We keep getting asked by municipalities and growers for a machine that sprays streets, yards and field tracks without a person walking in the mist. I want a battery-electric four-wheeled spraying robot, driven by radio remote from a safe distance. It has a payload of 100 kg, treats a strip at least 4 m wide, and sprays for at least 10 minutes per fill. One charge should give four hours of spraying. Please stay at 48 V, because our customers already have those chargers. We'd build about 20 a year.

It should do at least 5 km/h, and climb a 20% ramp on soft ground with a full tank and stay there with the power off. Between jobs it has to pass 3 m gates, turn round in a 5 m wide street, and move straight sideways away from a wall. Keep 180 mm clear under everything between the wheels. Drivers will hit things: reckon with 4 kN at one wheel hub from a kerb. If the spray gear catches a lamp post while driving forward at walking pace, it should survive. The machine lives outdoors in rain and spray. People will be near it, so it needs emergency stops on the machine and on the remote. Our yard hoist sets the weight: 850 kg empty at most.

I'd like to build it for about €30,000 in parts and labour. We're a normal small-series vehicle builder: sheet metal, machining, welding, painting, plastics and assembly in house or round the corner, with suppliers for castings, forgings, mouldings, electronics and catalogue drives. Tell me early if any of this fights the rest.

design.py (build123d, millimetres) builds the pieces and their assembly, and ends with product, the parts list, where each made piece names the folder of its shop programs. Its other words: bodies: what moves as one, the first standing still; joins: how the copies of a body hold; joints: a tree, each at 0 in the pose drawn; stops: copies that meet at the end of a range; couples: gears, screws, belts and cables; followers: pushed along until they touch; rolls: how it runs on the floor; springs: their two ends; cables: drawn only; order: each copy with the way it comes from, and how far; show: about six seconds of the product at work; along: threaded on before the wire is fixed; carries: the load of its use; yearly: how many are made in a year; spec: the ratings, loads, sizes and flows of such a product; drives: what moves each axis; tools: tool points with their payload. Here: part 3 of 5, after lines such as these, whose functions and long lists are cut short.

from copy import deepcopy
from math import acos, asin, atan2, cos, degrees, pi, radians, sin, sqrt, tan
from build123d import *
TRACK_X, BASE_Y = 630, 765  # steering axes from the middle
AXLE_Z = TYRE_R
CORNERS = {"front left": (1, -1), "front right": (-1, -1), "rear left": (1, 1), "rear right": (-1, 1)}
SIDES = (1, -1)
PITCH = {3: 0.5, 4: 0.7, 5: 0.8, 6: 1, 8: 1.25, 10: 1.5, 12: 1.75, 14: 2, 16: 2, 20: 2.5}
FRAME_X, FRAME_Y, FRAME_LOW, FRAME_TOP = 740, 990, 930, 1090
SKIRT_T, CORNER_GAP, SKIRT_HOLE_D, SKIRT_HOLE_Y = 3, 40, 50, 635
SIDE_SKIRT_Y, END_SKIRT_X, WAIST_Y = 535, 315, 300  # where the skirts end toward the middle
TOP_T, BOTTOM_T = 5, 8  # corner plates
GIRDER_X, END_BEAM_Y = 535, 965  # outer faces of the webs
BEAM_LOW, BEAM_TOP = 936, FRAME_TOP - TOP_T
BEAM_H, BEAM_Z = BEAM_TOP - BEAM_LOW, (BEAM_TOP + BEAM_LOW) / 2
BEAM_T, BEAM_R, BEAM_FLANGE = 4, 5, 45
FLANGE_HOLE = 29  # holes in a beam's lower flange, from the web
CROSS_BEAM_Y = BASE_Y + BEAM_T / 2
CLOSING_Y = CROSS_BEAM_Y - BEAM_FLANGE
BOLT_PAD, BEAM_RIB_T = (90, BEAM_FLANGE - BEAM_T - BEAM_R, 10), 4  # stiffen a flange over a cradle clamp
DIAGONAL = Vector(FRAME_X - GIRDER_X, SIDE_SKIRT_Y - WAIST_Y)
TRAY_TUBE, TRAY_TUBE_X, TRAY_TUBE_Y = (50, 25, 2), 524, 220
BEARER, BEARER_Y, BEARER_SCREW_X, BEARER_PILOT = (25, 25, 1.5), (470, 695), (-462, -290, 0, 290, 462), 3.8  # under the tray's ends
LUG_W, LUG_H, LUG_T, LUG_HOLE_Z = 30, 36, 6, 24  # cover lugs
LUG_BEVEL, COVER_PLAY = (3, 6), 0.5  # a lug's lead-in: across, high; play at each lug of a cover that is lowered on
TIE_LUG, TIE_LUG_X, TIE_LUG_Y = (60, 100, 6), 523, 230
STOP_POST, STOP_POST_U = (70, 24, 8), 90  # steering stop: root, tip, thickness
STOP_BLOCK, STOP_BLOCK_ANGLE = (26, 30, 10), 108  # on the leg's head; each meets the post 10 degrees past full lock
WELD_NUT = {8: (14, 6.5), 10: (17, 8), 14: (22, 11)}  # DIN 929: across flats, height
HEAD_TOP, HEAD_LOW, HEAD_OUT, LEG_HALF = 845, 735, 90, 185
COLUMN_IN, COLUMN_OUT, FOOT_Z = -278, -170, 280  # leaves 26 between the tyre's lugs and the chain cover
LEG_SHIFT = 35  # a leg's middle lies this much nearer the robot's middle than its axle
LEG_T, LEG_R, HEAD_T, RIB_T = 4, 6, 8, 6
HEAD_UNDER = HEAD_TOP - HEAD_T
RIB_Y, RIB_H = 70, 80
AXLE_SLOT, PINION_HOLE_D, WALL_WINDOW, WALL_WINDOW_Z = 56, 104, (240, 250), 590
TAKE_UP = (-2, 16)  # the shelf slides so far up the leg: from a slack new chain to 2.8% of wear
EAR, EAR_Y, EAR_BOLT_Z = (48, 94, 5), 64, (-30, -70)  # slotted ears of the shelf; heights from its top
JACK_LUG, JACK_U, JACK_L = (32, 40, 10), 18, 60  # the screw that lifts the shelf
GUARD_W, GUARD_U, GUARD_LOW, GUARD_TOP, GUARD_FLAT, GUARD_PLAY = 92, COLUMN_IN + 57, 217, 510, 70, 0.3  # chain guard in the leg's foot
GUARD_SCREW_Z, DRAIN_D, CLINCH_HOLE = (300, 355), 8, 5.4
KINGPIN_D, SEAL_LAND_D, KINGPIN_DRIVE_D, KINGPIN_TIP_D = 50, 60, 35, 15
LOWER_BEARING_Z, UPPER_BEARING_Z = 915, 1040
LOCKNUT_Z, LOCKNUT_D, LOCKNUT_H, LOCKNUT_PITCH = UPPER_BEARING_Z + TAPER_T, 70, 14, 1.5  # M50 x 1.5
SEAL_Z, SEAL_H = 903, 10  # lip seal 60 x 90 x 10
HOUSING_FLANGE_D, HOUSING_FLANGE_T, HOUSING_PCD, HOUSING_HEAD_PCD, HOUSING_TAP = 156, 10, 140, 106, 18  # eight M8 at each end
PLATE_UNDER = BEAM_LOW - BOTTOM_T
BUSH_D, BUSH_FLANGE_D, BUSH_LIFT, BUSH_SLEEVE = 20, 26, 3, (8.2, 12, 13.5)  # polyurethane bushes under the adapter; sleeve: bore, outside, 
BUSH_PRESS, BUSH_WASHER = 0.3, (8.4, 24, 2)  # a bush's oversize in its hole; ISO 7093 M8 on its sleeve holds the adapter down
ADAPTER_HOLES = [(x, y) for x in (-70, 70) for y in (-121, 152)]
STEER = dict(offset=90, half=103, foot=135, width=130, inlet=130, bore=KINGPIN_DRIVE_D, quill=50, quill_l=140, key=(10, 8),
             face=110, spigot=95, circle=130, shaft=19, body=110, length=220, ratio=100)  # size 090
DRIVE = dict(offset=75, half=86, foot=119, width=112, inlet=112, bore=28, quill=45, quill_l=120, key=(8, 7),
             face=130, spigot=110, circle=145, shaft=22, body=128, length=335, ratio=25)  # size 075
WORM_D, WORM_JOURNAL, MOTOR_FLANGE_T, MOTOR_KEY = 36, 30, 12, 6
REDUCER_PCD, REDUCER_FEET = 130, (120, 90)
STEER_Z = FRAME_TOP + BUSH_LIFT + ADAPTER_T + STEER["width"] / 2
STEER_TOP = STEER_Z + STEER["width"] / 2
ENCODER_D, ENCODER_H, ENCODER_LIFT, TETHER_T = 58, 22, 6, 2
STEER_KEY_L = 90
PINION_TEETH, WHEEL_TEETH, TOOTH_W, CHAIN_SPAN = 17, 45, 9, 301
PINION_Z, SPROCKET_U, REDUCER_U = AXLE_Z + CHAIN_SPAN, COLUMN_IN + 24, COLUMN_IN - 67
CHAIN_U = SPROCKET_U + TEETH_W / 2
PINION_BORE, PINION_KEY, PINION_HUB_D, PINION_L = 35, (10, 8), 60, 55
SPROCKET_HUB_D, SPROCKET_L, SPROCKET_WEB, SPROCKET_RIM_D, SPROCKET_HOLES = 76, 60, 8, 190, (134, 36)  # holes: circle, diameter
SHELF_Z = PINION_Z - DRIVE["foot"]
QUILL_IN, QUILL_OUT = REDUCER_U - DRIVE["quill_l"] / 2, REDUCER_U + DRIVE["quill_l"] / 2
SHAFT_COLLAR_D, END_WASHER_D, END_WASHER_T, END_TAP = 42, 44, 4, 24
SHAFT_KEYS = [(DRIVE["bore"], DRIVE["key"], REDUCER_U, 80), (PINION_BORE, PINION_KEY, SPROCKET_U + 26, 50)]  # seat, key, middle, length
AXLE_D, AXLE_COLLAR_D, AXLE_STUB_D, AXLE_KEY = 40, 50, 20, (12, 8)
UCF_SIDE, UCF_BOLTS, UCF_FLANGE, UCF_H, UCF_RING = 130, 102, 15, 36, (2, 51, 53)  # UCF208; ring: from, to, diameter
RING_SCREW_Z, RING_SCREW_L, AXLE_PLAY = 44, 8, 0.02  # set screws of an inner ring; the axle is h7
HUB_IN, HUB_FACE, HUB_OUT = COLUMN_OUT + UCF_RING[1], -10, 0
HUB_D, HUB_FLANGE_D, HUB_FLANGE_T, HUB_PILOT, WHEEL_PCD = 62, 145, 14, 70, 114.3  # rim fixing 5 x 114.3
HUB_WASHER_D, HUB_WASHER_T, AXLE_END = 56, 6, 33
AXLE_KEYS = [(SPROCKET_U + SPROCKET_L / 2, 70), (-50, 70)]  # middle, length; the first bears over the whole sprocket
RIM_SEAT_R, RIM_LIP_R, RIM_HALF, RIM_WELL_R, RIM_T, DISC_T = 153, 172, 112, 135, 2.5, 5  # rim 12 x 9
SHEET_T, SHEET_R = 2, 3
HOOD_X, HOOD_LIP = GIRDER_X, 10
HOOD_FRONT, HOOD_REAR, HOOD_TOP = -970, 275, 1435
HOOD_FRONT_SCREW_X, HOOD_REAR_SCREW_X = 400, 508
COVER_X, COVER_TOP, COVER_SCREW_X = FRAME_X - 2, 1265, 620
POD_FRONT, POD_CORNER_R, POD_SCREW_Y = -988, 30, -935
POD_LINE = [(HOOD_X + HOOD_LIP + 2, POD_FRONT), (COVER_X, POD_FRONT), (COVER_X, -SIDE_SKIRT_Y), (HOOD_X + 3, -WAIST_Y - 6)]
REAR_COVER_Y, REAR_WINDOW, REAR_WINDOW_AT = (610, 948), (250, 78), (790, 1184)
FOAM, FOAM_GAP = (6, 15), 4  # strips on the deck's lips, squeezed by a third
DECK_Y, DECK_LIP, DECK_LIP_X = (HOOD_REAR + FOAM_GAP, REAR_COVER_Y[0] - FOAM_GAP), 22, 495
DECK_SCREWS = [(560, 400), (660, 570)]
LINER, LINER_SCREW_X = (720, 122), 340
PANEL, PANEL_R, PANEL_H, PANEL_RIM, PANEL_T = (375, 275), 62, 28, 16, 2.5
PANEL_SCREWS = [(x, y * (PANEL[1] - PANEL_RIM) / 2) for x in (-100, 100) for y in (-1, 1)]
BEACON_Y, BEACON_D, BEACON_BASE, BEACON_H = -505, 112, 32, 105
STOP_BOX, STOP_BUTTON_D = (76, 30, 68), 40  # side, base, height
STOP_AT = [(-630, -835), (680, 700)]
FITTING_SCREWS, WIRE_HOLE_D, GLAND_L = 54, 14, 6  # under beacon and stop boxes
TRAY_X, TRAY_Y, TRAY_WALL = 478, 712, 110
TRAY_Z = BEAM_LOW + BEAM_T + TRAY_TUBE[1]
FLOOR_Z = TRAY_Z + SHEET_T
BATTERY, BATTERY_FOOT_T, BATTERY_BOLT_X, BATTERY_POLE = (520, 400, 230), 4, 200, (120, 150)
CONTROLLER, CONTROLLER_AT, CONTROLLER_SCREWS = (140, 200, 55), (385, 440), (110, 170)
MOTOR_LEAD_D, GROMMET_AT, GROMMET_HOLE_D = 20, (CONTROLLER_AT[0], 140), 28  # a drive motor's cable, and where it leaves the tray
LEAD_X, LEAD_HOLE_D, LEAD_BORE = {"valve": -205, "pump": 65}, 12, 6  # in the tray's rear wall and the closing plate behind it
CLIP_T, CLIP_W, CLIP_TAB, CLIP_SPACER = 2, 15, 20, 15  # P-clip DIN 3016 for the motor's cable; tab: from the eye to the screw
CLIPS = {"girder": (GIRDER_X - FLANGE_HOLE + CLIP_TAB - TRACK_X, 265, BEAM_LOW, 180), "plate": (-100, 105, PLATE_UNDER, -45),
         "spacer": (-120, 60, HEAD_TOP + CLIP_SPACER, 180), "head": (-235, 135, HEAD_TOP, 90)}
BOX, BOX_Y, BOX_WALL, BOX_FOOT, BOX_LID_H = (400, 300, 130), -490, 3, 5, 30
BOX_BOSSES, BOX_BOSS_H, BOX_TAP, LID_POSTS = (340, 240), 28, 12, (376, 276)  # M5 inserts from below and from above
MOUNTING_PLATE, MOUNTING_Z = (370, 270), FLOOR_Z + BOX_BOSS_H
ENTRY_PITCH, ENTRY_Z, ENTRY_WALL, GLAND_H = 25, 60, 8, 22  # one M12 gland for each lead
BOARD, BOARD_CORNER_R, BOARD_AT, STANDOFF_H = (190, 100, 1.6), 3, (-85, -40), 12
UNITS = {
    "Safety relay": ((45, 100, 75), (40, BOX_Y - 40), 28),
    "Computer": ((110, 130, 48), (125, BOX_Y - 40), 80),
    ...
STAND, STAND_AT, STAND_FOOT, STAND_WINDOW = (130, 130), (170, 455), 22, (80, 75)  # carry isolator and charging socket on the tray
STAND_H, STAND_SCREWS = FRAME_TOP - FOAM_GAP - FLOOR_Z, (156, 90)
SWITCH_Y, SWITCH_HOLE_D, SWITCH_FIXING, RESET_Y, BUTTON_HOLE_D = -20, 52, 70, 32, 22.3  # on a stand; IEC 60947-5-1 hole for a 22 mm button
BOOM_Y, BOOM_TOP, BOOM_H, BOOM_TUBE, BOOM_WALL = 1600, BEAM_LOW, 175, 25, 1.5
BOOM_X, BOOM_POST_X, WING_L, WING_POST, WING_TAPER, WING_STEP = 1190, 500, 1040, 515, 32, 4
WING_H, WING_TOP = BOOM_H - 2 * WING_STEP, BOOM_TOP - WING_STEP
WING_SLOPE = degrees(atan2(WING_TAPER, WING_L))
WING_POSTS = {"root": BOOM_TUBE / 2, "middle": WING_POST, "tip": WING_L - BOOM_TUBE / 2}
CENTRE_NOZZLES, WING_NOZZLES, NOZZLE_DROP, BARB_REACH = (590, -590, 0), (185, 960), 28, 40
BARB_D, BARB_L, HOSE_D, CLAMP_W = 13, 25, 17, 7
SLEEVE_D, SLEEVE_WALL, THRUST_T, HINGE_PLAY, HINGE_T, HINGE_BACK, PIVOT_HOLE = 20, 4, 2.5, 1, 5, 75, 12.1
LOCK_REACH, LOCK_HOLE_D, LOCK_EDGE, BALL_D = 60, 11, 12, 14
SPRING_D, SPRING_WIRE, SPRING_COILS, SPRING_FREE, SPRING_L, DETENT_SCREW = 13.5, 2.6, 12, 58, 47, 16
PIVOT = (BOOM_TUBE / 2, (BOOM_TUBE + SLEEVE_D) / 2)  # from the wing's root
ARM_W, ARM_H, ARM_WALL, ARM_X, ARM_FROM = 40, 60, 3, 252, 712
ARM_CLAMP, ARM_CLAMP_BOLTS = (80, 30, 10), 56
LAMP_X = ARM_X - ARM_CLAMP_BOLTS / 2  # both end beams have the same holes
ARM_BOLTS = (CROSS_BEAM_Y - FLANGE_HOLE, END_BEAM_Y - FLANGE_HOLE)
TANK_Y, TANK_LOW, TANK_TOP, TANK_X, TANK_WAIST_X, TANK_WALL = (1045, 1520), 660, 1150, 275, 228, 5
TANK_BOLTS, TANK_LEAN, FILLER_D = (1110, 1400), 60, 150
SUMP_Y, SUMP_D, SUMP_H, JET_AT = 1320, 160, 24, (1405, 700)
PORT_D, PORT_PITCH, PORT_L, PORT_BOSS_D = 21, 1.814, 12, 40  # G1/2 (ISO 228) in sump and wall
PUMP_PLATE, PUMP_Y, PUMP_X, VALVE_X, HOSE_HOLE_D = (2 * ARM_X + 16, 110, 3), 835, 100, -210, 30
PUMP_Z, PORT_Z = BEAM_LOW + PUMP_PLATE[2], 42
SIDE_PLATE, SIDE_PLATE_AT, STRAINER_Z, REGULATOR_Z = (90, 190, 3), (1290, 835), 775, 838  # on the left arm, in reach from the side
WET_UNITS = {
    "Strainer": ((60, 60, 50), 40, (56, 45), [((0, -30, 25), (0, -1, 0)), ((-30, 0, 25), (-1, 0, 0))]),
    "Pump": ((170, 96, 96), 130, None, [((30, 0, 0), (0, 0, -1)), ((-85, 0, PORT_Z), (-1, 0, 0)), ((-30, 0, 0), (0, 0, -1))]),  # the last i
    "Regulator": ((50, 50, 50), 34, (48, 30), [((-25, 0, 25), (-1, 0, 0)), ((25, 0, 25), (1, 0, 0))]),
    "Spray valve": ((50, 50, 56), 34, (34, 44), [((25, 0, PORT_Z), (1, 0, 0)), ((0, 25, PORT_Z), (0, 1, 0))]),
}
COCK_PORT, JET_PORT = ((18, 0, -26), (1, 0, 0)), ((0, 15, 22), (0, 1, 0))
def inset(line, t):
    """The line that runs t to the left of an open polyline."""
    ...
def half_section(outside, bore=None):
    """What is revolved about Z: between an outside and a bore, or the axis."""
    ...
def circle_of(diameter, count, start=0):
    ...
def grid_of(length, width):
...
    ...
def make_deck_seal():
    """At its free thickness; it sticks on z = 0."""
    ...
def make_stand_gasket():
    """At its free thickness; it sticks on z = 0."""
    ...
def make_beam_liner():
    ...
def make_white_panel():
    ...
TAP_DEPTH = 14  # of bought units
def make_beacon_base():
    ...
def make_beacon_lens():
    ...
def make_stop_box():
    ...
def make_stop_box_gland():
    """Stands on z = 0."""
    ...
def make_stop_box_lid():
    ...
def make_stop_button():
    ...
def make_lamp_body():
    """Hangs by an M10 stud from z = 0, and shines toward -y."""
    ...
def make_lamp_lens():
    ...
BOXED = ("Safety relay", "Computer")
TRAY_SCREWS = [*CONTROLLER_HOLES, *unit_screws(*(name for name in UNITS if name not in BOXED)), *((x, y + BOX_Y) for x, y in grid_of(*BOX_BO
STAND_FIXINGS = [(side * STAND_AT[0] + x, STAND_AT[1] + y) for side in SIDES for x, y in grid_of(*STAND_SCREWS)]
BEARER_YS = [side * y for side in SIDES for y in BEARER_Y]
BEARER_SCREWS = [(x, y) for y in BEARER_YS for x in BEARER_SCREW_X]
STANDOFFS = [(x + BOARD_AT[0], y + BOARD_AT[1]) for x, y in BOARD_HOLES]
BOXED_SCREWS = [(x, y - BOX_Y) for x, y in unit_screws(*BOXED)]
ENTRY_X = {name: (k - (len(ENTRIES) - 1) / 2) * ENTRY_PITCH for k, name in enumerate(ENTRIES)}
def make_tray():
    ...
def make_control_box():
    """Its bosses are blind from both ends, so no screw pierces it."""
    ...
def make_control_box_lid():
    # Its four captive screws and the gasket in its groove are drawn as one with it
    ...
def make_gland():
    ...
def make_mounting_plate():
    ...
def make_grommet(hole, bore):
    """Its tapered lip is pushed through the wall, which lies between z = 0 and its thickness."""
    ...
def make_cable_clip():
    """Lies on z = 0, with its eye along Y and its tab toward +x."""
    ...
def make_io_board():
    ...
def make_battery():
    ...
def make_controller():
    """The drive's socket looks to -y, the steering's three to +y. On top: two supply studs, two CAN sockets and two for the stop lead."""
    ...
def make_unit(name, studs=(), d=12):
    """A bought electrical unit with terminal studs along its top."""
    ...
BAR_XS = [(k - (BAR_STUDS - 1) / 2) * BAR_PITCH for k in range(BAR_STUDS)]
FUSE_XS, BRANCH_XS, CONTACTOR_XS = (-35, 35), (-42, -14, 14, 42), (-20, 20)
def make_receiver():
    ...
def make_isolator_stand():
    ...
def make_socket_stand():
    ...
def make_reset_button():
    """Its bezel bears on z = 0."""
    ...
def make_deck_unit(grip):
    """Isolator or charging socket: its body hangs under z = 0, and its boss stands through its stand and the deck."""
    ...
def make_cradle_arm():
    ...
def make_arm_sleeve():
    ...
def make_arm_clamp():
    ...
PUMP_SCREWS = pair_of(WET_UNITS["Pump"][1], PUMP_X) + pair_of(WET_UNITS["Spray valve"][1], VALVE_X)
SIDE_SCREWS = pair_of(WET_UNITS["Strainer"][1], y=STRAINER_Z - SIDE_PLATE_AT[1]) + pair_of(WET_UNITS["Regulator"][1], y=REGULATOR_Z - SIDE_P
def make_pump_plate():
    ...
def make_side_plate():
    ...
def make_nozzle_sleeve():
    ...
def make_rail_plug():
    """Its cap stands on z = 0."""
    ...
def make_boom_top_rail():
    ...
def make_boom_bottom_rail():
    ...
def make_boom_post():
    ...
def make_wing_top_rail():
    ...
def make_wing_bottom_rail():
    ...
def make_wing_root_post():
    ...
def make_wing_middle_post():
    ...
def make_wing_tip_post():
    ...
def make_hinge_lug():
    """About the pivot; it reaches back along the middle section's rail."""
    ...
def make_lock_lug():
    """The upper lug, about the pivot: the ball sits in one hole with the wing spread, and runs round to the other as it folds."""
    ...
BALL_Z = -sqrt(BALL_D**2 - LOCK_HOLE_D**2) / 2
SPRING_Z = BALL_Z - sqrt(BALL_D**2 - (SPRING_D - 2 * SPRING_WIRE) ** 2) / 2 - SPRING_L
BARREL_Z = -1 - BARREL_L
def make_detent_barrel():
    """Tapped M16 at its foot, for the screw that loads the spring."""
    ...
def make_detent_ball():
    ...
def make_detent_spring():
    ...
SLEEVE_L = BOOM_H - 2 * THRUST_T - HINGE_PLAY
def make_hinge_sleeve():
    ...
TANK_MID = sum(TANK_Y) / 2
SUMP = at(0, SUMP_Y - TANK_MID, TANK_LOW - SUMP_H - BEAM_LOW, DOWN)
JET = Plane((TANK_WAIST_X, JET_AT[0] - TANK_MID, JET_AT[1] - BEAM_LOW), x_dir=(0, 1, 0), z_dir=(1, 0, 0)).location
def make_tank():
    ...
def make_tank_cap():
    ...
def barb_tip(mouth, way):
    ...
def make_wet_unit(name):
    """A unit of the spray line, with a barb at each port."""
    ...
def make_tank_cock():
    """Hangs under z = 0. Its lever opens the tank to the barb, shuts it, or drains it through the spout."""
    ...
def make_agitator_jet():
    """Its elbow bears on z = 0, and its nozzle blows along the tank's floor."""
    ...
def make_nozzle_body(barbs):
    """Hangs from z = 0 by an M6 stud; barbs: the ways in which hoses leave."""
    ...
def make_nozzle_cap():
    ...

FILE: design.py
def make_hose_clamp():
    """A band round the hose, with its pinched ear; it lies behind the barb's tip, which is z = 0."""
    with BuildPart() as clamp:
        with BuildSketch(Plane.XY.offset(-CLAMP_W)):
            Circle(HOSE_D / 2 + 0.6)
            Rectangle(HOSE_D / 2 + 3, 5, align=(Align.MIN, Align.CENTER))
            Circle(HOSE_D / 2, mode=Mode.SUBTRACT)
        extrude(amount=-CLAMP_W)
    return clamp.part


# ==== Standard fasteners, each about the face that bears on the work
HEX = {6: (10, 4, 5.2, 7), 8: (13, 5.3, 6.8, 9.2), 10: (16, 6.4, 8.4, 11.4), 12: (18, 7.5, 10.8, 14.4), 14: (21, 8.8, 12.8, 0), 20: (30, 12.5, 18, 24)}  # flats; head, nut, locknut heights
CAP_HEAD, BUTTON_HEAD = {8: (13, 6), 10: (16, 8), 12: (18, 10)}, {4: (7.6, 2.2, 2.5), 5: (9.5, 2.75, 3), 6: (10.5, 3.3, 4), 10: (17.5, 5.5, 6)}


def hexagon(flats, z=0):
    with BuildSketch(Plane.XY.offset(z)) as shape:
        RegularPolygon(flats / 2, 6, major_radius=False)
    return shape.sketch


def shank(d, length):
    return [(d / 2 - 0.6, -length), (d / 2, 0.6 - length), (d / 2, 0)]


def make_hex_bolt(d, length):
    with BuildPart() as bolt:
        revolve(half_section(shank(d, length)), Axis.Z)
        extrude(hexagon(HEX[d][0]), HEX[d][1])
    return bolt.part


def make_cap_screw(d, length):
    head, key = CAP_HEAD[d]
    with BuildPart() as screw:
        revolve(half_section(shank(d, length) + [(head / 2, 0), (head / 2, d)]), Axis.Z)
        extrude(hexagon(key, d), -0.55 * d, mode=Mode.SUBTRACT)
    return screw.part


def make_button_screw(d, length):
    head, height, key = BUTTON_HEAD[d]
    with BuildPart() as screw:
        revolve(half_section(shank(d, length) + [(head / 2, 0), (head / 2, 0.15 * height), (0.42 * head, 0.55 * height), (0.24 * head, height)]), Axis.Z)
        extrude(hexagon(key, height), -0.6 * height, mode=Mode.SUBTRACT)
    return screw.part


def make_sunk_screw(length):
    with BuildPart() as screw:
        revolve(half_section([*shank(10, length)[:2], (5, -SUNK_H), (SUNK_D / 2, 0)]), Axis.Z)
        extrude(hexagon(6), -4.4, mode=Mode.SUBTRACT)
    return screw.part


def make_pan_screw(d, length, head, height, point=0.6):
    with BuildPart() as screw:
        revolve(half_section([(max(d / 2 - point, 0.35), -length), (d / 2, point - length), (d / 2, 0), (head / 2, 0), (head / 2, height / 2), (head / 3, height)]), Axis.Z)
        with Locations((0, 0, height)):
            for turn in (0, 90):
                Box(head / 2, 0.8, height / 2, rotation=(0, 0, turn), align=HANGING, mode=Mode.SUBTRACT)
    return screw.part


def make_set_screw(d, length):
    with BuildPart() as screw:
        revolve(half_section(shank(d, length)), Axis.Z)
        extrude(hexagon(d / 2), -3, mode=Mode.SUBTRACT)
    return screw.part


def make_locknut(d):
    flats, _, height, whole = HEX[d]
    with BuildPart() as nut:
        extrude(hexagon(flats), height)
        Cylinder(0.45 * flats, whole, align=STANDING)
        Hole(d / 2)
    return nut.part


def make_thin_nut(d):
    with BuildPart() as nut:
        extrude(hexagon(HEX[d][0]), d / 2)
        Hole(d / 2)
    return nut.part


def make_weld_nut(d):
    with BuildPart() as nut:
        extrude(hexagon(WELD_NUT[d][0]), WELD_NUT[d][1])
        Hole(d / 2)
    return nut.part


def make_clinch_nut():
    with BuildPart() as nut:
        revolve(half_section(plain_steps(-0.9, [(CLINCH_HOLE, 0), (7.9, 2)]), plain_steps(-0.9, [(4, 2)])), Axis.Z)
    return nut.part


# ==== Places
def quarter(sx, sy):
    """Turns what belongs to the rear left corner into another corner, upside down where the hand changes."""
    return Plane((0, 0, 0), x_dir=(sx, 0, 0), z_dir=(0, 0, sx * sy)).location


def upright(x, y, z, way):
    """A place with y up and z pointing the given level way."""
    return Plane((x, y, z), x_dir=Vector(UP).cross(Vector(way)), z_dir=way).location


def pod_lugs(side):
    """Behind a pod's front, side and diagonal wall."""
    line = [(side * x, y) for x, y in inset(POD_LINE, SHEET_T)]
    run = Vector(line[3]) - Vector(line[2])
    middle = Vector(line[2]) + run / 2
    return [upright(side * COVER_SCREW_X, line[0][1], FRAME_TOP, (0, -1, 0)), upright(line[1][0], POD_SCREW_Y, FRAME_TOP, (side, 0, 0)),
            upright(middle.X, middle.Y, FRAME_TOP, (side * run.Y, -side * run.X, 0))]


SIGNS = list(CORNERS.values())
AXES = [Pos(sx * TRACK_X, sy * BASE_Y) for sx, sy in SIGNS]
LEGS = [axis * Rot(0, 0, 90 - 90 * sx) for axis, (sx, _) in zip(AXES, SIGNS)]
HANDS = [-sx * sy for sx, sy in SIGNS]  # the way along a leg's y to the robot's middle
ADAPTERS = [axis * Pos(0, 0, FRAME_TOP + BUSH_LIFT) * Rot(0, 0, 90 - 90 * sy) for axis, (_, sy) in zip(AXES, SIGNS)]
STEER_UNITS = [axis * Pos(0, 0, STEER_Z) * quarter(-sx, -sy) for axis, (sx, sy) in zip(AXES, SIGNS)]
DRIVE_UNITS = [leg * Plane((REDUCER_U, 0, PINION_Z), x_dir=(0, hand, 0), z_dir=(hand, 0, 0)).location for leg, hand in zip(LEGS, HANDS)]
STEER_MOTORS = [unit * worm_plane(STEER, STEER["inlet"]).location for unit in STEER_UNITS]
DRIVE_MOTORS = [unit * worm_plane(DRIVE, DRIVE["inlet"]).location for unit in DRIVE_UNITS]
AXLES = [leg * Plane((0, 0, AXLE_Z), x_dir=UP, z_dir=(1, 0, 0)).location for leg in LEGS]
PINIONS = [axle * Pos(CHAIN_SPAN, 0, 0) for axle in AXLES]
TYRES = [Plane((sx * TRACK_X, sy * BASE_Y, AXLE_Z), x_dir=UP, z_dir=(sy, 0, 0)).location for sx, sy in SIGNS]
FLIP = Rot(180, 0, 0)
AXLE_BEARINGS = [axle * place for axle in AXLES for place in (Pos(0, 0, COLUMN_IN) * FLIP, Pos(0, 0, COLUMN_OUT))]
RING_SCREWS = [bearing * at(0, 0, RING_SCREW_Z, way) * Pos(0, 0, AXLE_SEAT / 2 + RING_SCREW_L) for bearing in AXLE_BEARINGS for way in RING_SCREW_WAYS]
TAPER_BEARINGS = [axis * place for axis in AXES for place in (Pos(0, 0, LOWER_BEARING_Z), Pos(0, 0, LOCKNUT_Z) * FLIP)]
END_WASHERS = [pinion * place for pinion in PINIONS for place in (Pos(0, 0, QUILL_IN) * FLIP, Pos(0, 0, SPROCKET_U + PINION_L))]
CHAIN_COVERS = [leg * upright(COLUMN_OUT, hand * LEG_SHIFT, WALL_WINDOW_Z, (1, 0, 0)) for leg, hand in zip(LEGS, HANDS)]
SHELVES = [leg * Pos(COLUMN_IN, 0, SHELF_Z) for leg in LEGS]
EAR_FIXINGS = [leg * at(COLUMN_IN, y, z, (-1, 0, 0)) for leg in LEGS for y, z in EAR_BOLTS]
JACKS = [shelf * Pos(-JACK_U, 0, -LEG_T - JACK_L) for shelf in SHELVES]  # under the screw's head
STOP_BLOCKS = [leg * Rot(0, 0, side * STOP_BLOCK_ANGLE) * Pos(STOP_POST_U, side * STOP_BLOCK[1] / 2, HEAD_TOP) for leg in LEGS for side in SIDES]
CLIP_PLACES = {name: [leg * Plane((u, hand * y, z), x_dir=(cos(radians(way)), hand * sin(radians(way)), 0), z_dir=UP if z < PLATE_UNDER else DOWN).location for leg, hand in zip(LEGS, HANDS)]
               for name, (u, y, z, way) in CLIPS.items()}
GUARDS = [leg * Pos(GUARD_U, 0, AXLE_Z) * Rot(0, 0, 90 - 90 * hand) for leg, hand in zip(LEGS, HANDS)]
GUARD_FIXINGS = [guard * at(0, y, z - AXLE_Z, (0, way, 0)) for guard in GUARDS for y, way in zip(GUARD_SIDES, (-1, 1)) for z in GUARD_SCREW_Z]
SKIRT_Z = (FRAME_LOW + FRAME_TOP) / 2
SIDE_SKIRTS = [Plane((sx * (FRAME_X - SKIRT_T / 2), sy * SIDE_SKIRT_MID, SKIRT_Z), x_dir=(0, 1 if sx > 0 else sy, 0), z_dir=(1, 0, 0)).location for sx, sy in SIGNS]
DIAGONAL_OUT = Vector(DIAGONAL.Y, -DIAGONAL.X).normalized()
DIAGONAL_MID = Vector(GIRDER_X, WAIST_Y) + DIAGONAL / 2 - DIAGONAL_OUT * (SKIRT_T / 2)
END_BEAMS = [upright(0, side * END_BEAM_Y, BEAM_Z, (0, -side, 0)) for side in (-1, 1)]

HOOD_LUGS = [*[upright(side * HOOD_FRONT_SCREW_X, HOOD_FRONT + SHEET_T + COVER_PLAY, FRAME_TOP, (0, -1, 0)) for side in SIDES],
             *[upright(side * HOOD_REAR_SCREW_X, HOOD_REAR - SHEET_T - COVER_PLAY, BEAM_TOP, (0, 1, 0)) for side in SIDES]]
REAR_LUGS = [upright(side * COVER_SCREW_X, y - way * (SHEET_T + COVER_PLAY), FRAME_TOP, (0, way, 0)) for side in SIDES for y, way in zip(REAR_COVER_Y, (-1, 1))]
COVER_LUGS = HOOD_LUGS + pod_lugs(1) + pod_lugs(-1) + REAR_LUGS
COVER_SCREWS = [lug * Pos(0, LUG_HOLE_Z, SHEET_T + (COVER_PLAY if lug in HOOD_LUGS + REAR_LUGS else 0)) for lug in COVER_LUGS]
STOPS = [Pos(x, y, COVER_TOP) for x, y in STOP_AT]
LAMPS = [Pos(side * LAMP_X, FLANGE_HOLE - END_BEAM_Y, BEAM_LOW) for side in SIDES]
BEACON = Pos(0, BEACON_Y, HOOD_TOP)
BOX_PLACE, MOUNTING = Pos(0, BOX_Y, FLOOR_Z), Pos(0, BOX_Y, MOUNTING_Z)
STANDS = [Pos(side * STAND_AT[0], STAND_AT[1], FLOOR_Z) for side in SIDES]
SWITCHES, RESET = [stand * Pos(0, SWITCH_Y, STAND_H - SHEET_T) for stand in STANDS], STANDS[0] * Pos(0, RESET_Y, STAND_H)
BATTERY_BOLTS = grid_of(2 * BATTERY_BOLT_X, 2 * TRAY_TUBE_Y)
ARM_FIXINGS, TANK_FIXINGS = ([(side * ARM_X, y) for side in SIDES for y in bolts] for bolts in (ARM_BOLTS, TANK_BOLTS))
# A wing's places: x runs from its root to its tip, and z = 0 is the top of its top rail
WINGS = [Pos(side * BOOM_X, BOOM_Y, WING_TOP) * Rot(0, 0, 90 - 90 * side) for side in SIDES]
WING_RAILS = [wing * Pos(0, 0, BOOM_TUBE / 2 - WING_H) * Rot(0, -WING_SLOPE, 0) for wing in WINGS]
PIVOTS = [Pos(side * (BOOM_X + PIVOT[0]), BOOM_Y + PIVOT[1]) for side in SIDES]
BOOM_LOW = BOOM_TOP - BOOM_H
NOZZLES = [*[Pos(x, BOOM_Y, BOOM_LOW) for x in CENTRE_NOZZLES], *[rail * Pos(x, 0, -BOOM_TUBE / 2) for x in WING_NOZZLES for rail in WING_RAILS]]
FEED_NOZZLE, END_NOZZLES, LINE_NOZZLES = NOZZLES[2], NOZZLES[5:], NOZZLES[:2] + NOZZLES[3:5]
FEED_BARBS, LINE_BARBS, END_BARBS = [(1, 0, 0), (-1, 0, 0), (0, -1, 0)], [(1, 0, 0), (-1, 0, 0)], [(-1, 0, 0)]
NOZZLE_BARBS = [LINE_BARBS, LINE_BARBS, FEED_BARBS, LINE_BARBS, LINE_BARBS, END_BARBS, END_BARBS]
WING_TOPS = [wing * Pos(0, 0, -BOOM_TUBE / 2) for wing in WINGS]
DETENTS = [wing * Pos(PIVOT[0] + LOCK_REACH, 0, WING_STEP) for wing in WINGS]
TANK = Pos(0, TANK_MID, BEAM_LOW)
DOWNWARD = Rot(0, 90, 0)


def unit_place(name):
    return Pos(*UNITS[name][1], MOUNTING_Z + SHEET_T if name in BOXED else FLOOR_Z)


SIDE_PLACE = upright(ARM_X + ARM_W / 2, *SIDE_PLATE_AT, (1, 0, 0))
WET_PLACES = {"Strainer": SIDE_PLACE * Pos(0, STRAINER_Z - SIDE_PLATE_AT[1], SIDE_PLATE[2]), "Pump": Pos(PUMP_X, PUMP_Y, PUMP_Z),
              "Regulator": SIDE_PLACE * Pos(0, REGULATOR_Z - SIDE_PLATE_AT[1], SIDE_PLATE[2]), "Spray valve": Pos(VALVE_X, PUMP_Y, PUMP_Z)}
COCK = Pos(0, SUMP_Y, TANK_LOW - SUMP_H)
BARBS = [*[(f"nozzle {n}", nozzle * at(0, 0, -NOZZLE_DROP, way) * Pos(0, 0, BARB_REACH)) for n, nozzle in enumerate(NOZZLES) for way in NOZZLE_BARBS[n]],
         *[(name, place * barb_tip(*port)) for name, place in WET_PLACES.items() for port in WET_UNITS[name][3]],
         ("Tank cock", COCK * barb_tip(*COCK_PORT)), ("Agitator jet", TANK * JET * barb_tip(*JET_PORT))]


def copies(part, places):
    return [place * part for place in places]


def pattern(places, points, z=0, way=UP):
    """A screw's or nut's place at each point of each place."""
    return [place * at(x, y, z, way) for place in places for x, y in points]


if __name__ == "__main__":
    WORLD = [Location()]
    m4_screw, m5_screw, m8_screw, clinch_nut = make_button_screw(4, 6), make_button_screw(5, 12), make_cap_screw(8, 25), make_clinch_nut()
    assembly = Compound(children=[
        *copies(make_side_girder(), [upright(side * GIRDER_X, 0, BEAM_Z, (-side, 0, 0)) for side in SIDES]),  # Side girder
        *copies(make_end_beam(), END_BEAMS),  # End beam
        *copies(make_cross_beam(), [upright(0, side * CROSS_BEAM_Y, BEAM_Z, (0, -side, 0)) for side in (-1, 1)]),  # Cross beam
        *copies(make_closing_plate(), [upright(0, side * CLOSING_Y, BEAM_Z, (0, -side, 0)) for side in (-1, 1)]),  # Closing plate
        *copies(make_bolt_pad(), [Pos(x, y, BEAM_LOW + BEAM_T) for x, y in ARM_FIXINGS]),  # Bolt pad
        *copies(make_beam_rib(), [upright(side * ARM_X, END_BEAM_Y - BEAM_T, BEAM_LOW + BEAM_T + BOLT_PAD[2], (-1, 0, 0)) for side in SIDES]),  # Beam rib
        *copies(make_tray_tube(), [Pos(0, side * TRAY_TUBE_Y, TRAY_Z - TRAY_TUBE[1] / 2) for side in SIDES]),  # Tray tube
        *copies(make_tray_sleeve(), pattern(WORLD, BATTERY_BOLTS, TRAY_Z, DOWN)),  # Tray sleeve
        *copies(make_tray_bearer(), [Pos(0, y, TRAY_Z - BEARER[1] / 2) for y in BEARER_YS]),  # Tray bearer
        *copies(make_top_plate(), [axis * Pos(0, 0, FRAME_TOP - TOP_T / 2) * quarter(*signs) for axis, signs in zip(AXES, SIGNS)]),  # Top plate
        *copies(make_bottom_plate(), [leg * Pos(0, 0, BEAM_LOW - BOTTOM_T / 2) * quarter(1, hand) for leg, hand in zip(LEGS, HANDS)]),  # Bottom plate
        *copies(make_side_skirt(), SIDE_SKIRTS),  # Side skirt
        *copies(make_end_skirt(), [upright(sx * END_SKIRT_MID, sy * (FRAME_Y - SKIRT_T / 2), SKIRT_Z, (0, sy, 0)) for sx, sy in SIGNS]),  # End skirt
        *copies(make_diagonal_skirt(), [upright(sx * DIAGONAL_MID.X, sy * DIAGONAL_MID.Y, SKIRT_Z, (sx * DIAGONAL_OUT.X, sy * DIAGONAL_OUT.Y, 0)) for sx, sy in SIGNS]),  # Diagonal skirt
        *copies(make_cover_lug(), COVER_LUGS),  # Cover lug
        *copies(make_tie_lug(), [upright(side * TIE_LUG_X, TIE_LUG_Y, BEAM_LOW, (side, 0, 0)) for side in SIDES]),  # Tie lug
        *copies(make_stop_post(), [leg * upright(STOP_POST_U, 0, PLATE_UNDER, (1, 0, 0)) for leg in LEGS]),  # Stop post
        *copies(make_weld_nut(8), pattern(ADAPTERS, ADAPTER_HOLES, -BUSH_LIFT - TOP_T, DOWN)),  # Adapter nut

        *copies(make_bearing_housing(), [axis * Pos(0, 0, PLATE_UNDER) for axis in AXES]),  # Bearing housing
        *copies(make_cap_screw(8, 20), pattern(AXES, HOUSING_SCREWS, PLATE_UNDER - HOUSING_FLANGE_T, DOWN) + pattern(AXES, HOUSING_HEAD_SCREWS, FRAME_TOP)),  # Housing screw
        *copies(make_bearing_cup(), TAPER_BEARINGS),  # Bearing cup
        *copies(make_bearing_cone(), TAPER_BEARINGS),  # Bearing cone
        *copies(make_kingpin_seal(), [axis * Pos(0, 0, SEAL_Z) for axis in AXES]),  # Kingpin seal
        *copies(make_kingpin(), [leg * Pos(0, 0, HEAD_UNDER) for leg in LEGS]),  # Kingpin
        *copies(make_dowel(), pattern(LEGS, [DOWEL_AT], HEAD_UNDER + 1)),  # Leg dowel
        *copies(make_kingpin_locknut(), [leg * Pos(0, 0, LOCKNUT_Z) for leg in LEGS]),  # Kingpin locknut
        *copies(make_v_ring(), [leg * Pos(0, 0, FRAME_TOP) for leg in LEGS]),  # V-ring
        *copies(make_key(KINGPIN_DRIVE_D, STEER["key"], 0, STEER_KEY_L), [leg * Pos(0, 0, STEER_Z) for leg in LEGS]),  # Kingpin key
        *copies(make_steering_adapter(), ADAPTERS),  # Steering adapter
        *copies(make_adapter_bush(), pattern(ADAPTERS, ADAPTER_HOLES, -BUSH_LIFT)),  # Adapter bush
        *copies(make_washer(*BUSH_SLEEVE), pattern(ADAPTERS, ADAPTER_HOLES, -BUSH_LIFT)),  # Bush sleeve
        *copies(make_washer(*BUSH_WASHER), pattern(ADAPTERS, ADAPTER_HOLES, BUSH_SLEEVE[2] - BUSH_LIFT)),  # Adapter washer
        *copies(make_cap_screw(8, 30), pattern(ADAPTERS, ADAPTER_HOLES, BUSH_SLEEVE[2] - BUSH_LIFT + BUSH_WASHER[2])),  # Adapter screw
        *copies(make_sunk_screw(25), pattern(ADAPTERS, circle_of(REDUCER_PCD, 4, 45), 0, DOWN)),  # Reducer screw
        *copies(make_reducer_case(STEER), STEER_UNITS),  # Steering reducer case
        *copies(make_reducer_worm(STEER), STEER_UNITS),  # Steering worm
        *copies(make_reducer_wheel(STEER, 180), STEER_UNITS),  # Steering worm wheel
        *copies(make_motor_case(STEER), STEER_MOTORS),  # Steering motor
        *copies(make_motor_rotor(STEER), STEER_MOTORS),  # Steering rotor
        *copies(m8_screw, pattern(STEER_MOTORS, circle_of(STEER["circle"], 4, 45), MOTOR_FLANGE_T)),  # Steering motor screw
        *copies(make_encoder_case(), [leg * Pos(0, 0, STEER_TOP) for leg in LEGS]),  # Kingpin encoder
        *copies(make_encoder_hub(), [leg * Pos(0, 0, STEER_TOP) for leg in LEGS]),  # Encoder hub
        *copies(make_button_screw(10, 16), pattern(LEGS, [ENCODER_SCREW], STEER_TOP + TETHER_T)),  # Encoder screw

        *copies(make_leg_channel_a(), [leg * Pos(COLUMN_IN, 0, AXLE_Z) for leg, hand in zip(LEGS, HANDS) if hand > 0]),  # Leg channel A
        *copies(make_leg_channel_b(), [leg * Pos(COLUMN_IN, 0, AXLE_Z) for leg, hand in zip(LEGS, HANDS) if hand < 0]),  # Leg channel B
        *copies(make_leg_wall(), [leg * upright(COLUMN_OUT - LEG_T / 2, 0, AXLE_Z, (hand, 0, 0)) for leg, hand in zip(LEGS, HANDS)]),  # Leg wall
        *copies(make_leg_head(), [leg * Pos(0, 0, HEAD_TOP - HEAD_T / 2) * quarter(1, hand) for leg, hand in zip(LEGS, HANDS)]),  # Leg head
        *copies(make_leg_nose(), [leg * upright(HEAD_OUT, hand * LEG_SHIFT, (HEAD_UNDER + HEAD_LOW) / 2, (-1, 0, 0)) for leg, hand in zip(LEGS, HANDS)]),  # Leg nose
        *copies(make_leg_rib(), [leg * upright(0, side * RIB_Y, HEAD_UNDER, (0, -1, 0)) for leg in LEGS for side in SIDES]),  # Leg rib
        *copies(make_stop_block(), STOP_BLOCKS),  # Stop block
        *copies(make_jack_lug(), [jack * Pos(0, 0, TAKE_UP[1]) for jack in JACKS]),  # Jack lug
        *copies(make_hex_bolt(10, JACK_L), [jack * FLIP for jack in JACKS]),  # Jack screw
        *copies(make_thin_nut(10), [jack * Pos(0, 0, TAKE_UP[1] + JACK_LUG[2]) for jack in JACKS]),  # Jack nut
        *copies(make_reducer_shelf(), SHELVES),  # Reducer shelf
        *copies(make_shelf_ear(), [shelf * upright(0, side * EAR_Y, -LEG_T, (-1, 0, 0)) for shelf in SHELVES for side in SIDES]),  # Shelf ear
        *copies(make_weld_nut(10), [place * at(0, 0, -LEG_T, DOWN) for place in EAR_FIXINGS]),  # Ear nut
        *copies(make_washer(10.5, 20, 2), [place * Pos(0, 0, EAR[2]) for place in EAR_FIXINGS]),  # Ear washer
        *copies(make_hex_bolt(10, 20), [place * Pos(0, 0, EAR[2] + 2) for place in EAR_FIXINGS]),  # Ear bolt
        *copies(make_weld_nut(14), pattern(AXLE_BEARINGS, grid_of(UCF_BOLTS, UCF_BOLTS), -LEG_T, DOWN)),  # Bearing nut
        *copies(make_cap_screw(12, 25), pattern(LEGS, LEG_SCREWS, HEAD_UNDER, DOWN)),  # Leg screw
        *copies(make_reducer_case(DRIVE), DRIVE_UNITS),  # Drive reducer case
        *copies(make_reducer_worm(DRIVE), DRIVE_UNITS),  # Drive worm
        *copies(make_reducer_wheel(DRIVE, 90), DRIVE_UNITS),  # Drive worm wheel
        *copies(make_cap_screw(10, 20), pattern(SHELVES, SHELF_HOLES, -LEG_T, DOWN)),  # Shelf screw
        *copies(make_motor_case(DRIVE), DRIVE_MOTORS),  # Drive motor
        *copies(make_motor_rotor(DRIVE), DRIVE_MOTORS),  # Drive rotor
        *copies(m8_screw, pattern(DRIVE_MOTORS, circle_of(DRIVE["circle"], 4, 45), MOTOR_FLANGE_T)),  # Drive motor screw
        *copies(make_pinion_shaft(), [pinion * Pos(0, 0, QUILL_OUT) for pinion in PINIONS]),  # Pinion shaft
        *copies(make_key(*SHAFT_KEYS[0]), PINIONS),  # Reducer key
        *copies(make_key(*SHAFT_KEYS[1]), PINIONS),  # Pinion key
        *copies(make_pinion_sprocket(), [pinion * Pos(0, 0, SPROCKET_U) for pinion in PINIONS]),  # Pinion sprocket
        *copies(make_end_washer(), END_WASHERS),  # End washer
        *copies(make_cap_screw(10, 25), pattern(END_WASHERS, [(0, 0)], END_WASHER_T)),  # End screw
        *copies(make_chain(), [axle * Pos(0, 0, CHAIN_U) for axle in AXLES]),  # Chain
        *copies(make_chain_cover(), CHAIN_COVERS),  # Chain cover
        *copies(m4_screw, pattern(CHAIN_COVERS, grid_of(*WALL_WINDOW), SHEET_T)),  # Chain cover screw
        *copies(make_guard_strip(), GUARDS),  # Guard strip
        *copies(make_guard_side(), [guard * upright(side * (GUARD_W - SHEET_T) / 2, 0, 0, (1, 0, 0)) for guard in GUARDS for side in SIDES]),  # Guard side
        *copies(clinch_nut, [place * at(0, 0, -SHEET_T, DOWN) for place in GUARD_FIXINGS]),  # Guard nut
        *copies(make_button_screw(4, 10), [place * Pos(0, 0, GUARD_PLAY + LEG_T) for place in GUARD_FIXINGS]),  # Guard screw
        *copies(make_axle_bearing_housing(), AXLE_BEARINGS),  # Axle bearing
        *copies(make_axle_bearing_ring(), AXLE_BEARINGS),  # Axle bearing ring
        *copies(make_set_screw(8, RING_SCREW_L), RING_SCREWS),  # Ring screw
        *copies(make_hex_bolt(14, 35), pattern(AXLE_BEARINGS, grid_of(UCF_BOLTS, UCF_BOLTS), UCF_FLANGE)),  # Bearing bolt
        *copies(make_axle(), AXLES),  # Axle
        *copies(make_key(AXLE_D, AXLE_KEY, *AXLE_KEYS[0]), AXLES),  # Sprocket key
        *copies(make_key(AXLE_D, AXLE_KEY, *AXLE_KEYS[1]), AXLES),  # Hub key
        *copies(make_wheel_sprocket(), [axle * Pos(0, 0, SPROCKET_U) for axle in AXLES]),  # Wheel sprocket
        *copies(make_axle_spacer(), [axle * Pos(0, 0, SPROCKET_U + SPROCKET_L) for axle in AXLES]),  # Axle spacer
        *copies(make_wheel_hub(), AXLES),  # Wheel hub
        *copies(make_hub_washer(), [axle * Pos(0, 0, HUB_OUT) for axle in AXLES]),  # Hub washer
        *copies(make_locknut(AXLE_STUB_D), [axle * Pos(0, 0, HUB_OUT + HUB_WASHER_T) for axle in AXLES]),  # Hub nut
        *copies(make_rim(), AXLES),  # Rim
        *copies(make_tyre(), TYRES),  # Tyre
        *copies(make_hex_bolt(12, 20), pattern(AXLES, circle_of(WHEEL_PCD, 5), HUB_FACE + DISC_T)),  # Wheel bolt
        *copies(make_cable_clip(), [place for places in CLIP_PLACES.values() for place in places]),  # Cable clip
        *copies(make_button_screw(6, 10), pattern(CLIP_PLACES["girder"] + CLIP_PLACES["plate"] + CLIP_PLACES["head"], [(CLIP_TAB, 0)], CLIP_T)),  # Clip screw
        *copies(make_washer(6.4, 16, CLIP_SPACER), pattern(CLIP_PLACES["spacer"], [(CLIP_TAB, 0)], -CLIP_SPACER)),  # Clip spacer
        *copies(make_button_screw(6, 25), pattern(CLIP_PLACES["spacer"], [(CLIP_TAB, 0)], CLIP_T)),  # Spacer screw

        HOOD_ORIGIN * make_hood_skin(),  # Hood skin-1
        *copies(make_hood_cheek(), [upright(side * (HOOD_X - SHEET_T / 2), 0, FRAME_TOP, (1, 0, 0)) for side in SIDES]),  # Hood cheek
        *copies(make_white_panel(), [plane.location for plane in PANEL_PLANES]),  # White panel
        *copies(make_pan_screw(3.5, 9.5, 6.6, 2.9, 2.8), pattern([plane.location for plane in PANEL_PLANES], PANEL_SCREWS, PANEL_T)),  # Panel screw
        POD_ORIGIN * make_left_pod_wall(),  # Left pod wall-1
        POD_ORIGIN * Pos(0, 0, WALL_H) * make_left_pod_lid(),  # Left pod lid-1
        AXES[1] * Pos(0, 0, FRAME_TOP) * make_right_pod_wall(),  # Right pod wall-1
        AXES[1] * Pos(0, 0, FRAME_TOP + WALL_H) * make_right_pod_lid(),  # Right pod lid-1
        REAR_ORIGIN * make_rear_cover(),  # Rear cover-1
        *copies(make_rear_cover_end(), [REAR_ORIGIN * upright(side * (COVER_X - SHEET_T / 2), 0, 0, (1, 0, 0)) for side in SIDES]),  # Rear cover end
        *copies(make_button_screw(6, 10), COVER_SCREWS),  # Cover screw
        Pos(0, DECK_MID, FRAME_TOP) * make_rear_deck(),  # Rear deck-1
        *copies(make_deck_seal(), [upright(0, y, FRAME_TOP + DECK_LIP - FOAM[1] / 2, (0, way, 0)) for y, way in zip(DECK_Y, (-1, 1))]),  # Deck seal
        *copies(make_button_screw(5, 8), pattern(WORLD, [(side * x, y) for side in SIDES for x, y in DECK_SCREWS], FRAME_TOP + SHEET_T)),  # Deck screw
        END_BEAMS[0] * Pos(0, 0, BEAM_T) * make_beam_liner(),  # Beam liner-1
        *copies(m4_screw, pattern(END_BEAMS[:1], pair_of(2 * LINER_SCREW_X), BEAM_T + SHEET_T)),  # Liner screw
        BEACON * make_beacon_base(),  # Beacon base-1
        BEACON * make_beacon_lens(),  # Beacon lens-1
        *copies(m5_screw, pattern([BEACON], pair_of(FITTING_SCREWS), -SHEET_T, DOWN)),  # Beacon screw
        *copies(make_stop_box(), STOPS),  # Stop box
        *copies(make_stop_box_gland(), [stop * at(0, -STOP_BOX[0] / 2, STOP_BOX[1] / 2, (0, -1, 0)) for stop in STOPS]),  # Stop box gland
        *copies(make_stop_box_lid(), STOPS),  # Stop box lid
        *copies(make_stop_button(), STOPS),  # Stop button
        *copies(make_button_screw(4, 12), pattern(STOPS, pair_of(FITTING_SCREWS), -SHEET_T, DOWN)),  # Stop box screw
        *copies(make_lamp_body(), LAMPS),  # Lamp
        *copies(make_lamp_lens(), LAMPS),  # Lamp lens
        *copies(make_locknut(10), [lamp * Pos(0, 0, BEAM_T) for lamp in LAMPS]),  # Lamp nut

        Pos(0, 0, TRAY_Z) * make_tray(),  # Tray-1
        *copies(make_grommet(GROMMET_HOLE_D, MOTOR_LEAD_D), [Pos(sx * GROMMET_AT[0], sy * GROMMET_AT[1], TRAY_Z) for sx, sy in SIGNS]),  # Grommet
        *copies(make_grommet(LEAD_HOLE_D, LEAD_BORE), [at(x, y, BEAM_Z, (0, -1, 0)) for y in (TRAY_Y, CLOSING_Y) for x in LEAD_X.values()]),  # Lead grommet
        *copies(make_pan_screw(4.8, 13, 9.1, 4, 3.8), pattern(WORLD, BEARER_SCREWS, FLOOR_Z)),  # Bearer screw
        Pos(0, 0, FLOOR_Z) * make_battery(),  # Battery-1
        *copies(make_hex_bolt(10, 45), pattern(WORLD, BATTERY_BOLTS, FLOOR_Z + BATTERY_FOOT_T)),  # Battery bolt
        *copies(make_locknut(10), pattern(WORLD, BATTERY_BOLTS, TRAY_Z - TRAY_TUBE[1], DOWN)),  # Battery nut

        *copies(make_controller(), [Pos(sx * CONTROLLER_AT[0], sy * CONTROLLER_AT[1], FLOOR_Z) * Rot(0, 0, 90 - 90 * sy) for sx, sy in SIGNS]),  # Motor controller
        unit_place("Main fuse") * make_unit("Main fuse", FUSE_XS, 16),  # Main fuse-1
        unit_place("Branch fuses") * make_unit("Branch fuses", BRANCH_XS),  # Branch fuses-1
        unit_place("Contactor") * make_unit("Contactor", CONTACTOR_XS, 16),  # Contactor-1
        unit_place("Plus bar") * make_unit("Plus bar", BAR_XS),  # Plus bar-1
        unit_place("Minus bar") * make_unit("Minus bar", BAR_XS),  # Minus bar-1
        unit_place("Converter") * make_unit("Converter"),  # Converter-1
        unit_place("Pump converter") * make_unit("Pump converter"),  # Pump converter-1
        unit_place("Brake chopper") * make_unit("Brake chopper"),  # Brake chopper-1
        unit_place("Receiver") * make_receiver(),  # Receiver-1
        *copies(m5_screw, pattern(WORLD, TRAY_SCREWS, TRAY_Z, DOWN)),  # Tray screw
        BOX_PLACE * make_control_box(),  # Control box-1
        BOX_PLACE * make_control_box_lid(),  # Control box lid-1
        *copies(make_gland(), [BOX_PLACE * at(x, BOX[1] / 2, ENTRY_Z, (0, 1, 0)) for x in ENTRY_X.values()]),  # Box gland
        MOUNTING * make_mounting_plate(),  # Mounting plate-1
        *copies(m5_screw, pattern([MOUNTING], BOXED_SCREWS, 0, DOWN) + pattern([MOUNTING], grid_of(*BOX_BOSSES), SHEET_T)),  # Mounting screw
        unit_place("Safety relay") * make_unit("Safety relay"),  # Safety relay-1
        unit_place("Computer") * make_unit("Computer"),  # Computer-1
        *copies(make_washer(3, 4.2, STANDOFF_H), pattern([MOUNTING], STANDOFFS)),  # Standoff
        MOUNTING * Pos(*BOARD_AT, STANDOFF_H) * make_io_board(),  # IO board-1
        *copies(make_pan_screw(3, 6, 5.6, 2.4, 0.36), pattern([MOUNTING], STANDOFFS, STANDOFF_H + BOARD[2])),  # Board screw
        STANDS[0] * make_isolator_stand(),  # Isolator stand-1
        STANDS[1] * make_socket_stand(),  # Socket stand-1
        *copies(clinch_nut, pattern(WORLD, STAND_FIXINGS, FLOOR_Z + SHEET_T)),  # Stand nut
        *copies(make_button_screw(4, 8), pattern(WORLD, STAND_FIXINGS, TRAY_Z, DOWN)),  # Stand screw
        *copies(make_stand_gasket(), [stand * Pos(0, 0, STAND_H) for stand in STANDS]),  # Stand gasket
        SWITCHES[0] * make_deck_unit((12, 46, 16)),  # Isolator-1
        SWITCHES[1] * make_deck_unit((34, 34, 5)),  # Charging socket-1
        *copies(m5_screw, pattern(SWITCHES, pair_of(SWITCH_FIXING), SHEET_T)),  # Socket screw
        RESET * make_reset_button(),  # Reset button-1
        RESET * at(0, 0, -SHEET_T, DOWN) * make_washer(22, 30, 6),  # Reset nut-1

        *copies(make_cradle_arm(), [Pos(side * ARM_X, ARM_FROM, BEAM_LOW - ARM_H / 2) * Rot(0, 0, 90) for side in SIDES]),  # Cradle arm
        *copies(make_arm_sleeve(), pattern(WORLD, TANK_FIXINGS, BEAM_LOW, DOWN)),  # Arm sleeve
        Pos(0, PUMP_Y, BEAM_LOW) * make_pump_plate(),  # Pump plate-1
        SIDE_PLACE * make_side_plate(),  # Side plate-1
        *copies(make_arm_clamp(), [Pos(x, y, BEAM_LOW - ARM_H - ARM_CLAMP[2]) for x, y in ARM_FIXINGS]),  # Arm clamp
        *copies(make_hex_bolt(10, 90), pattern([Pos(x, y) for x, y in ARM_FIXINGS], pair_of(ARM_CLAMP_BOLTS), BEAM_LOW - ARM_H - ARM_CLAMP[2], DOWN)),  # Cradle bolt
        Pos(0, BOOM_Y, BOOM_TOP - BOOM_TUBE / 2) * make_boom_top_rail(),  # Boom top rail-1
        Pos(0, BOOM_Y, BOOM_LOW + BOOM_TUBE / 2) * make_boom_bottom_rail(),  # Boom bottom rail-1
        *copies(make_boom_post(), [Pos(side * x, BOOM_Y, BOOM_TOP - BOOM_TUBE) * DOWNWARD for side in SIDES for x in (ARM_X, BOOM_POST_X, BOOM_X - BOOM_TUBE / 2)]),  # Boom post
        *copies(make_lock_lug(), [pivot * Pos(0, 0, BOOM_TOP + HINGE_T / 2) * quarter(side, 1) for pivot, side in zip(PIVOTS, SIDES)]),  # Lock lug
        *copies(make_hinge_lug(), [pivot * Pos(0, 0, BOOM_LOW - HINGE_T / 2) * quarter(side, 1) for pivot, side in zip(PIVOTS, SIDES)]),  # Hinge lug
        *copies(make_wing_top_rail(), WING_TOPS),  # Wing top rail
        *copies(make_wing_bottom_rail(), WING_RAILS),  # Wing bottom rail
        *copies(make_wing_root_post(), [wing * Pos(WING_POSTS["root"], 0, -BOOM_TUBE) * DOWNWARD for wing in WINGS]),  # Wing root post
        *copies(make_wing_middle_post(), [wing * Pos(WING_POSTS["middle"], 0, -BOOM_TUBE) * DOWNWARD for wing in WINGS]),  # Wing middle post
        *copies(make_wing_tip_post(), [wing * Pos(WING_POSTS["tip"], 0, -BOOM_TUBE) * DOWNWARD for wing in WINGS]),  # Wing tip post
        *copies(make_hinge_sleeve(), [pivot * Pos(0, 0, BOOM_LOW + THRUST_T) for pivot in PIVOTS]),  # Hinge sleeve
        *copies(make_rail_plug(), [rail * Pos(WING_L, 0, 0) * DOWNWARD for rails in zip(WING_TOPS, WING_RAILS) for rail in rails]),  # Rail plug
        *copies(make_washer(13, 24, THRUST_T), [pivot * Pos(0, 0, BOOM_LOW + z) for pivot in PIVOTS for z in (THRUST_T + SLEEVE_L, 0)]),  # Thrust washer
        *copies(make_detent_barrel(), [detent * Pos(0, 0, BARREL_Z) for detent in DETENTS]),  # Detent barrel
        *copies(make_detent_ball(), [detent * Pos(0, 0, BALL_Z) for detent in DETENTS]),  # Detent ball
        *copies(make_detent_spring(), [detent * Pos(0, 0, SPRING_Z) for detent in DETENTS]),  # Detent spring
        *copies(make_set_screw(DETENT_SCREW, DETENT_SCREW), [detent * at(0, 0, SPRING_Z - DETENT_SCREW, DOWN) for detent in DETENTS]),  # Detent screw
        *copies(make_hex_bolt(12, 200), [pivot * Pos(0, 0, BOOM_TOP + HINGE_T) for pivot in PIVOTS]),  # Pivot bolt
        *copies(make_locknut(12), [pivot * at(0, 0, BOOM_LOW - HINGE_T, DOWN) for pivot in PIVOTS]),  # Pivot nut
        *copies(make_nozzle_sleeve(), NOZZLES),  # Nozzle sleeve
        FEED_NOZZLE * make_nozzle_body(FEED_BARBS),  # Feed nozzle-1
        *copies(make_nozzle_body(LINE_BARBS), LINE_NOZZLES),  # Line nozzle
        *copies(make_nozzle_body(END_BARBS), END_NOZZLES),  # End nozzle
        *copies(make_nozzle_cap(), LINE_NOZZLES + END_NOZZLES),  # Nozzle cap
        FEED_NOZZLE * make_nozzle_cap(),  # Middle nozzle cap-1
        *copies(make_locknut(6), [nozzle * Pos(0, 0, BOOM_TUBE) for nozzle in NOZZLES]),  # Nozzle nut
        TANK * make_tank(),  # Tank-1
        Pos(0, TANK_MID - 2 * TANK_LEAN, TANK_TOP + 2) * make_tank_cap(),  # Tank cap-1
        *copies(make_hex_bolt(10, 70), pattern(WORLD, TANK_FIXINGS, BEAM_LOW - ARM_H, DOWN)),  # Tank bolt
        COCK * make_tank_cock(),  # Tank cock-1
        TANK * JET * make_agitator_jet(),  # Agitator jet-1
        WET_PLACES["Strainer"] * make_wet_unit("Strainer"),  # Strainer-1
        WET_PLACES["Pump"] * make_wet_unit("Pump"),  # Pump-1
        WET_PLACES["Regulator"] * make_wet_unit("Regulator"),  # Regulator-1
        WET_PLACES["Spray valve"] * make_wet_unit("Spray valve"),  # Spray valve-1
        *copies(m5_screw, pattern([Pos(0, PUMP_Y, BEAM_LOW)], PUMP_SCREWS, 0, DOWN) + pattern([SIDE_PLACE], SIDE_SCREWS, 0, DOWN)),  # Pump screw
        *copies(make_hose_clamp(), [barb for _, barb in BARBS]),  # Hose clamp
    ])


# ==== The product
def made(name, material, finish):
    return name, {"folder": name.lower().replace(" ", "_"), "material": material, "finish": finish}


def bought(name, what, finish=None, grams=None, threads=None, material=None):
    extra = {"finish": finish, "grams": grams, "threads": threads, "material": material}
    return name, {"bought": what, **{word: value for word, value in extra.items() if value}}


def thread(d, mouth, way, depth, male=False, pitch=None):
    """A thread that starts at a mouth which looks the given way."""
    return {"male": male, "d": d, "pitch": pitch or PITCH[d], "from": list(mouth), "to": list(Vector(mouth) - Vector(way) * depth)}


def feet(spacing, d=5, way=DOWN):
    return [thread(d, (x, y, 0), way, TAP_DEPTH) for x, y in pair_of(spacing)]


def reducer_threads(size):
    face = worm_plane(size, size["inlet"])
    return [*(thread(10, mouth, way, REDUCER_TAP) for mouth, way in reducer_taps(size)),
            *(thread(8, face.from_local_coords(point), (1, 0, 0), MOTOR_FLANGE_T) for point in circle_of(size["circle"], 4, 45))]


S235, S355, CRMO, C45, ALU = "mild steel S235", "structural steel S355", "alloy steel 42CrMo4", "steel C45", "aluminium 5052-H32"
BLACK, GREY, PALE, BLUE = "#242426 paint", "#66737f paint", "#a9b1b6 paint", "#15284c paint"
ZINC, OILED, BARE, DARK = "zinc steel", "steel", "aluminium", "black plastic"
STEER_REDUCER, DRIVE_REDUCER = "worm gearbox size 090, 100:1, self-locking, hollow shaft 35", "worm gearbox size 075, 25:1, hollow shaft 28"
STEER_MOTOR = "brushless servo motor 48 V 1.4 kW, 4.5 N m at 3000 rpm, 110 face, with encoder, IP65"
DRIVE_MOTOR = "brushless servo motor 48 V 1.9 kW, 6 N m at 3000 rpm, 130 face, with 24 V spring brake and 1024-line encoder, IP65"
TAPER, UCF, WHEEL = "taper roller bearing 30210", "flange bearing unit UCF208, sealed", "wheel 27x11-12, lug tyre on steel rim 12x9"
ENCODER, STOP = "absolute encoder 58 mm, hollow shaft 15 with clamp ring, 5 V SSI", "emergency stop switch in a box, 2 NC, 24 V 3 A, IP65, with gland and base gasket"
BEACON_NAME, LAMP_NAME, TANK_NAME = "amber flashing beacon, LED, 24 V 8 W, IP65, with gland and base gasket", "work lamp, LED, 24 V 18 W, IP67", "sprayer tank 94 L with sump, vented cap and M10 inserts"
BOX_NAME, BUSH, RESET_NAME = "polycarbonate enclosure 400 x 300 x 130, IP66, with gasket and captive lid screws", "flanged polyurethane bush 8 x 20, 85 Shore A, with bonded steel sleeve", "push button 22 mm, 1 NO, 24 V, IP66, with panel gasket"
NOZZLE_STUD = [thread(6, (0, 0, BOOM_TUBE + 10), UP, BOOM_TUBE + 10, True)]
BOX_THREADS = [*(thread(5, (x, y, z), way, BOX_TAP) for x, y in grid_of(*BOX_BOSSES) for z, way in ((0, DOWN), (BOX_BOSS_H, UP))),
               *(thread(12, (x, BOX[1] / 2, ENTRY_Z), (0, 1, 0), ENTRY_WALL, pitch=1.5) for x in ENTRY_X.values())]
TANK_THREADS = [*(thread(10, (side * ARM_X, y - TANK_MID, 0), DOWN, TAP_DEPTH) for side in SIDES for y in TANK_BOLTS),
                *(thread(PORT_D, port.position, way, PORT_L, pitch=PORT_PITCH) for port, way in ((SUMP, DOWN), (JET, (1, 0, 0))))]

PIECES = dict([
    *[made(name, S235, BLACK) for name in ("Side girder", "End beam", "Cross beam", "Closing plate", "Beam rib", "Tray tube", "Tray sleeve", "Tray bearer", "Top plate", "Bottom plate", "Side skirt", "End skirt", "Diagonal skirt", "Cover lug", "Tie lug", "Stop post")],
    *[made(name, S355, BLACK) for name in ("Leg channel A", "Leg channel B", "Leg wall", "Leg head", "Leg nose", "Leg rib", "Stop block", "Jack lug", "Reducer shelf", "Shelf ear", "Bearing housing", "Bolt pad")],
    *[made(name, ALU, GREY) for name in ("Hood skin", "Hood cheek", "Left pod wall", "Left pod lid", "Right pod wall", "Right pod lid", "Rear cover", "Rear cover end", "Rear deck", "Beam liner", "Tray", "Isolator stand", "Socket stand")],
    *[made(name, S355, PALE) for name in ("Cradle arm", "Arm clamp", "Boom top rail", "Boom bottom rail", "Boom post", "Lock lug", "Hinge lug", "Wing top rail", "Wing bottom rail", "Wing root post", "Wing middle post", "Wing tip post")],
    *[made(name, S235, PALE) for name in ("Arm sleeve", "Pump plate", "Side plate", "Hinge sleeve", "Detent barrel", "Nozzle sleeve")],
    made("Kingpin", CRMO, BLACK), made("Axle", CRMO, OILED), made("Pinion shaft", CRMO, OILED), made("Axle spacer", S355, ZINC),
    made("Wheel hub", C45, BLACK), *[made(name, S235, ZINC) for name in ("End washer", "Hub washer")], *[made(name, ALU, BLACK) for name in ("Chain cover", "Guard strip", "Guard side")],
    made("Steering adapter", "aluminium 6061-T6", BARE), made("White panel", "ASA", "white plastic"), made("IO board", "FR4", "green plastic"),
    made("Mounting plate", ALU, BARE), made("Detent spring", "spring steel", ZINC),
    bought("Adapter nut", "weld nut DIN 929 M8", BLACK, 6, [thread(8, (0, 0, 0), DOWN, WELD_NUT[8][1])], S235),
    bought("Ear nut", "weld nut DIN 929 M10", BLACK, 10, [thread(10, (0, 0, 0), DOWN, WELD_NUT[10][1])], S235),
    bought("Bearing nut", "weld nut DIN 929 M14", BLACK, 22, [thread(14, (0, 0, 0), DOWN, WELD_NUT[14][1])], S235),
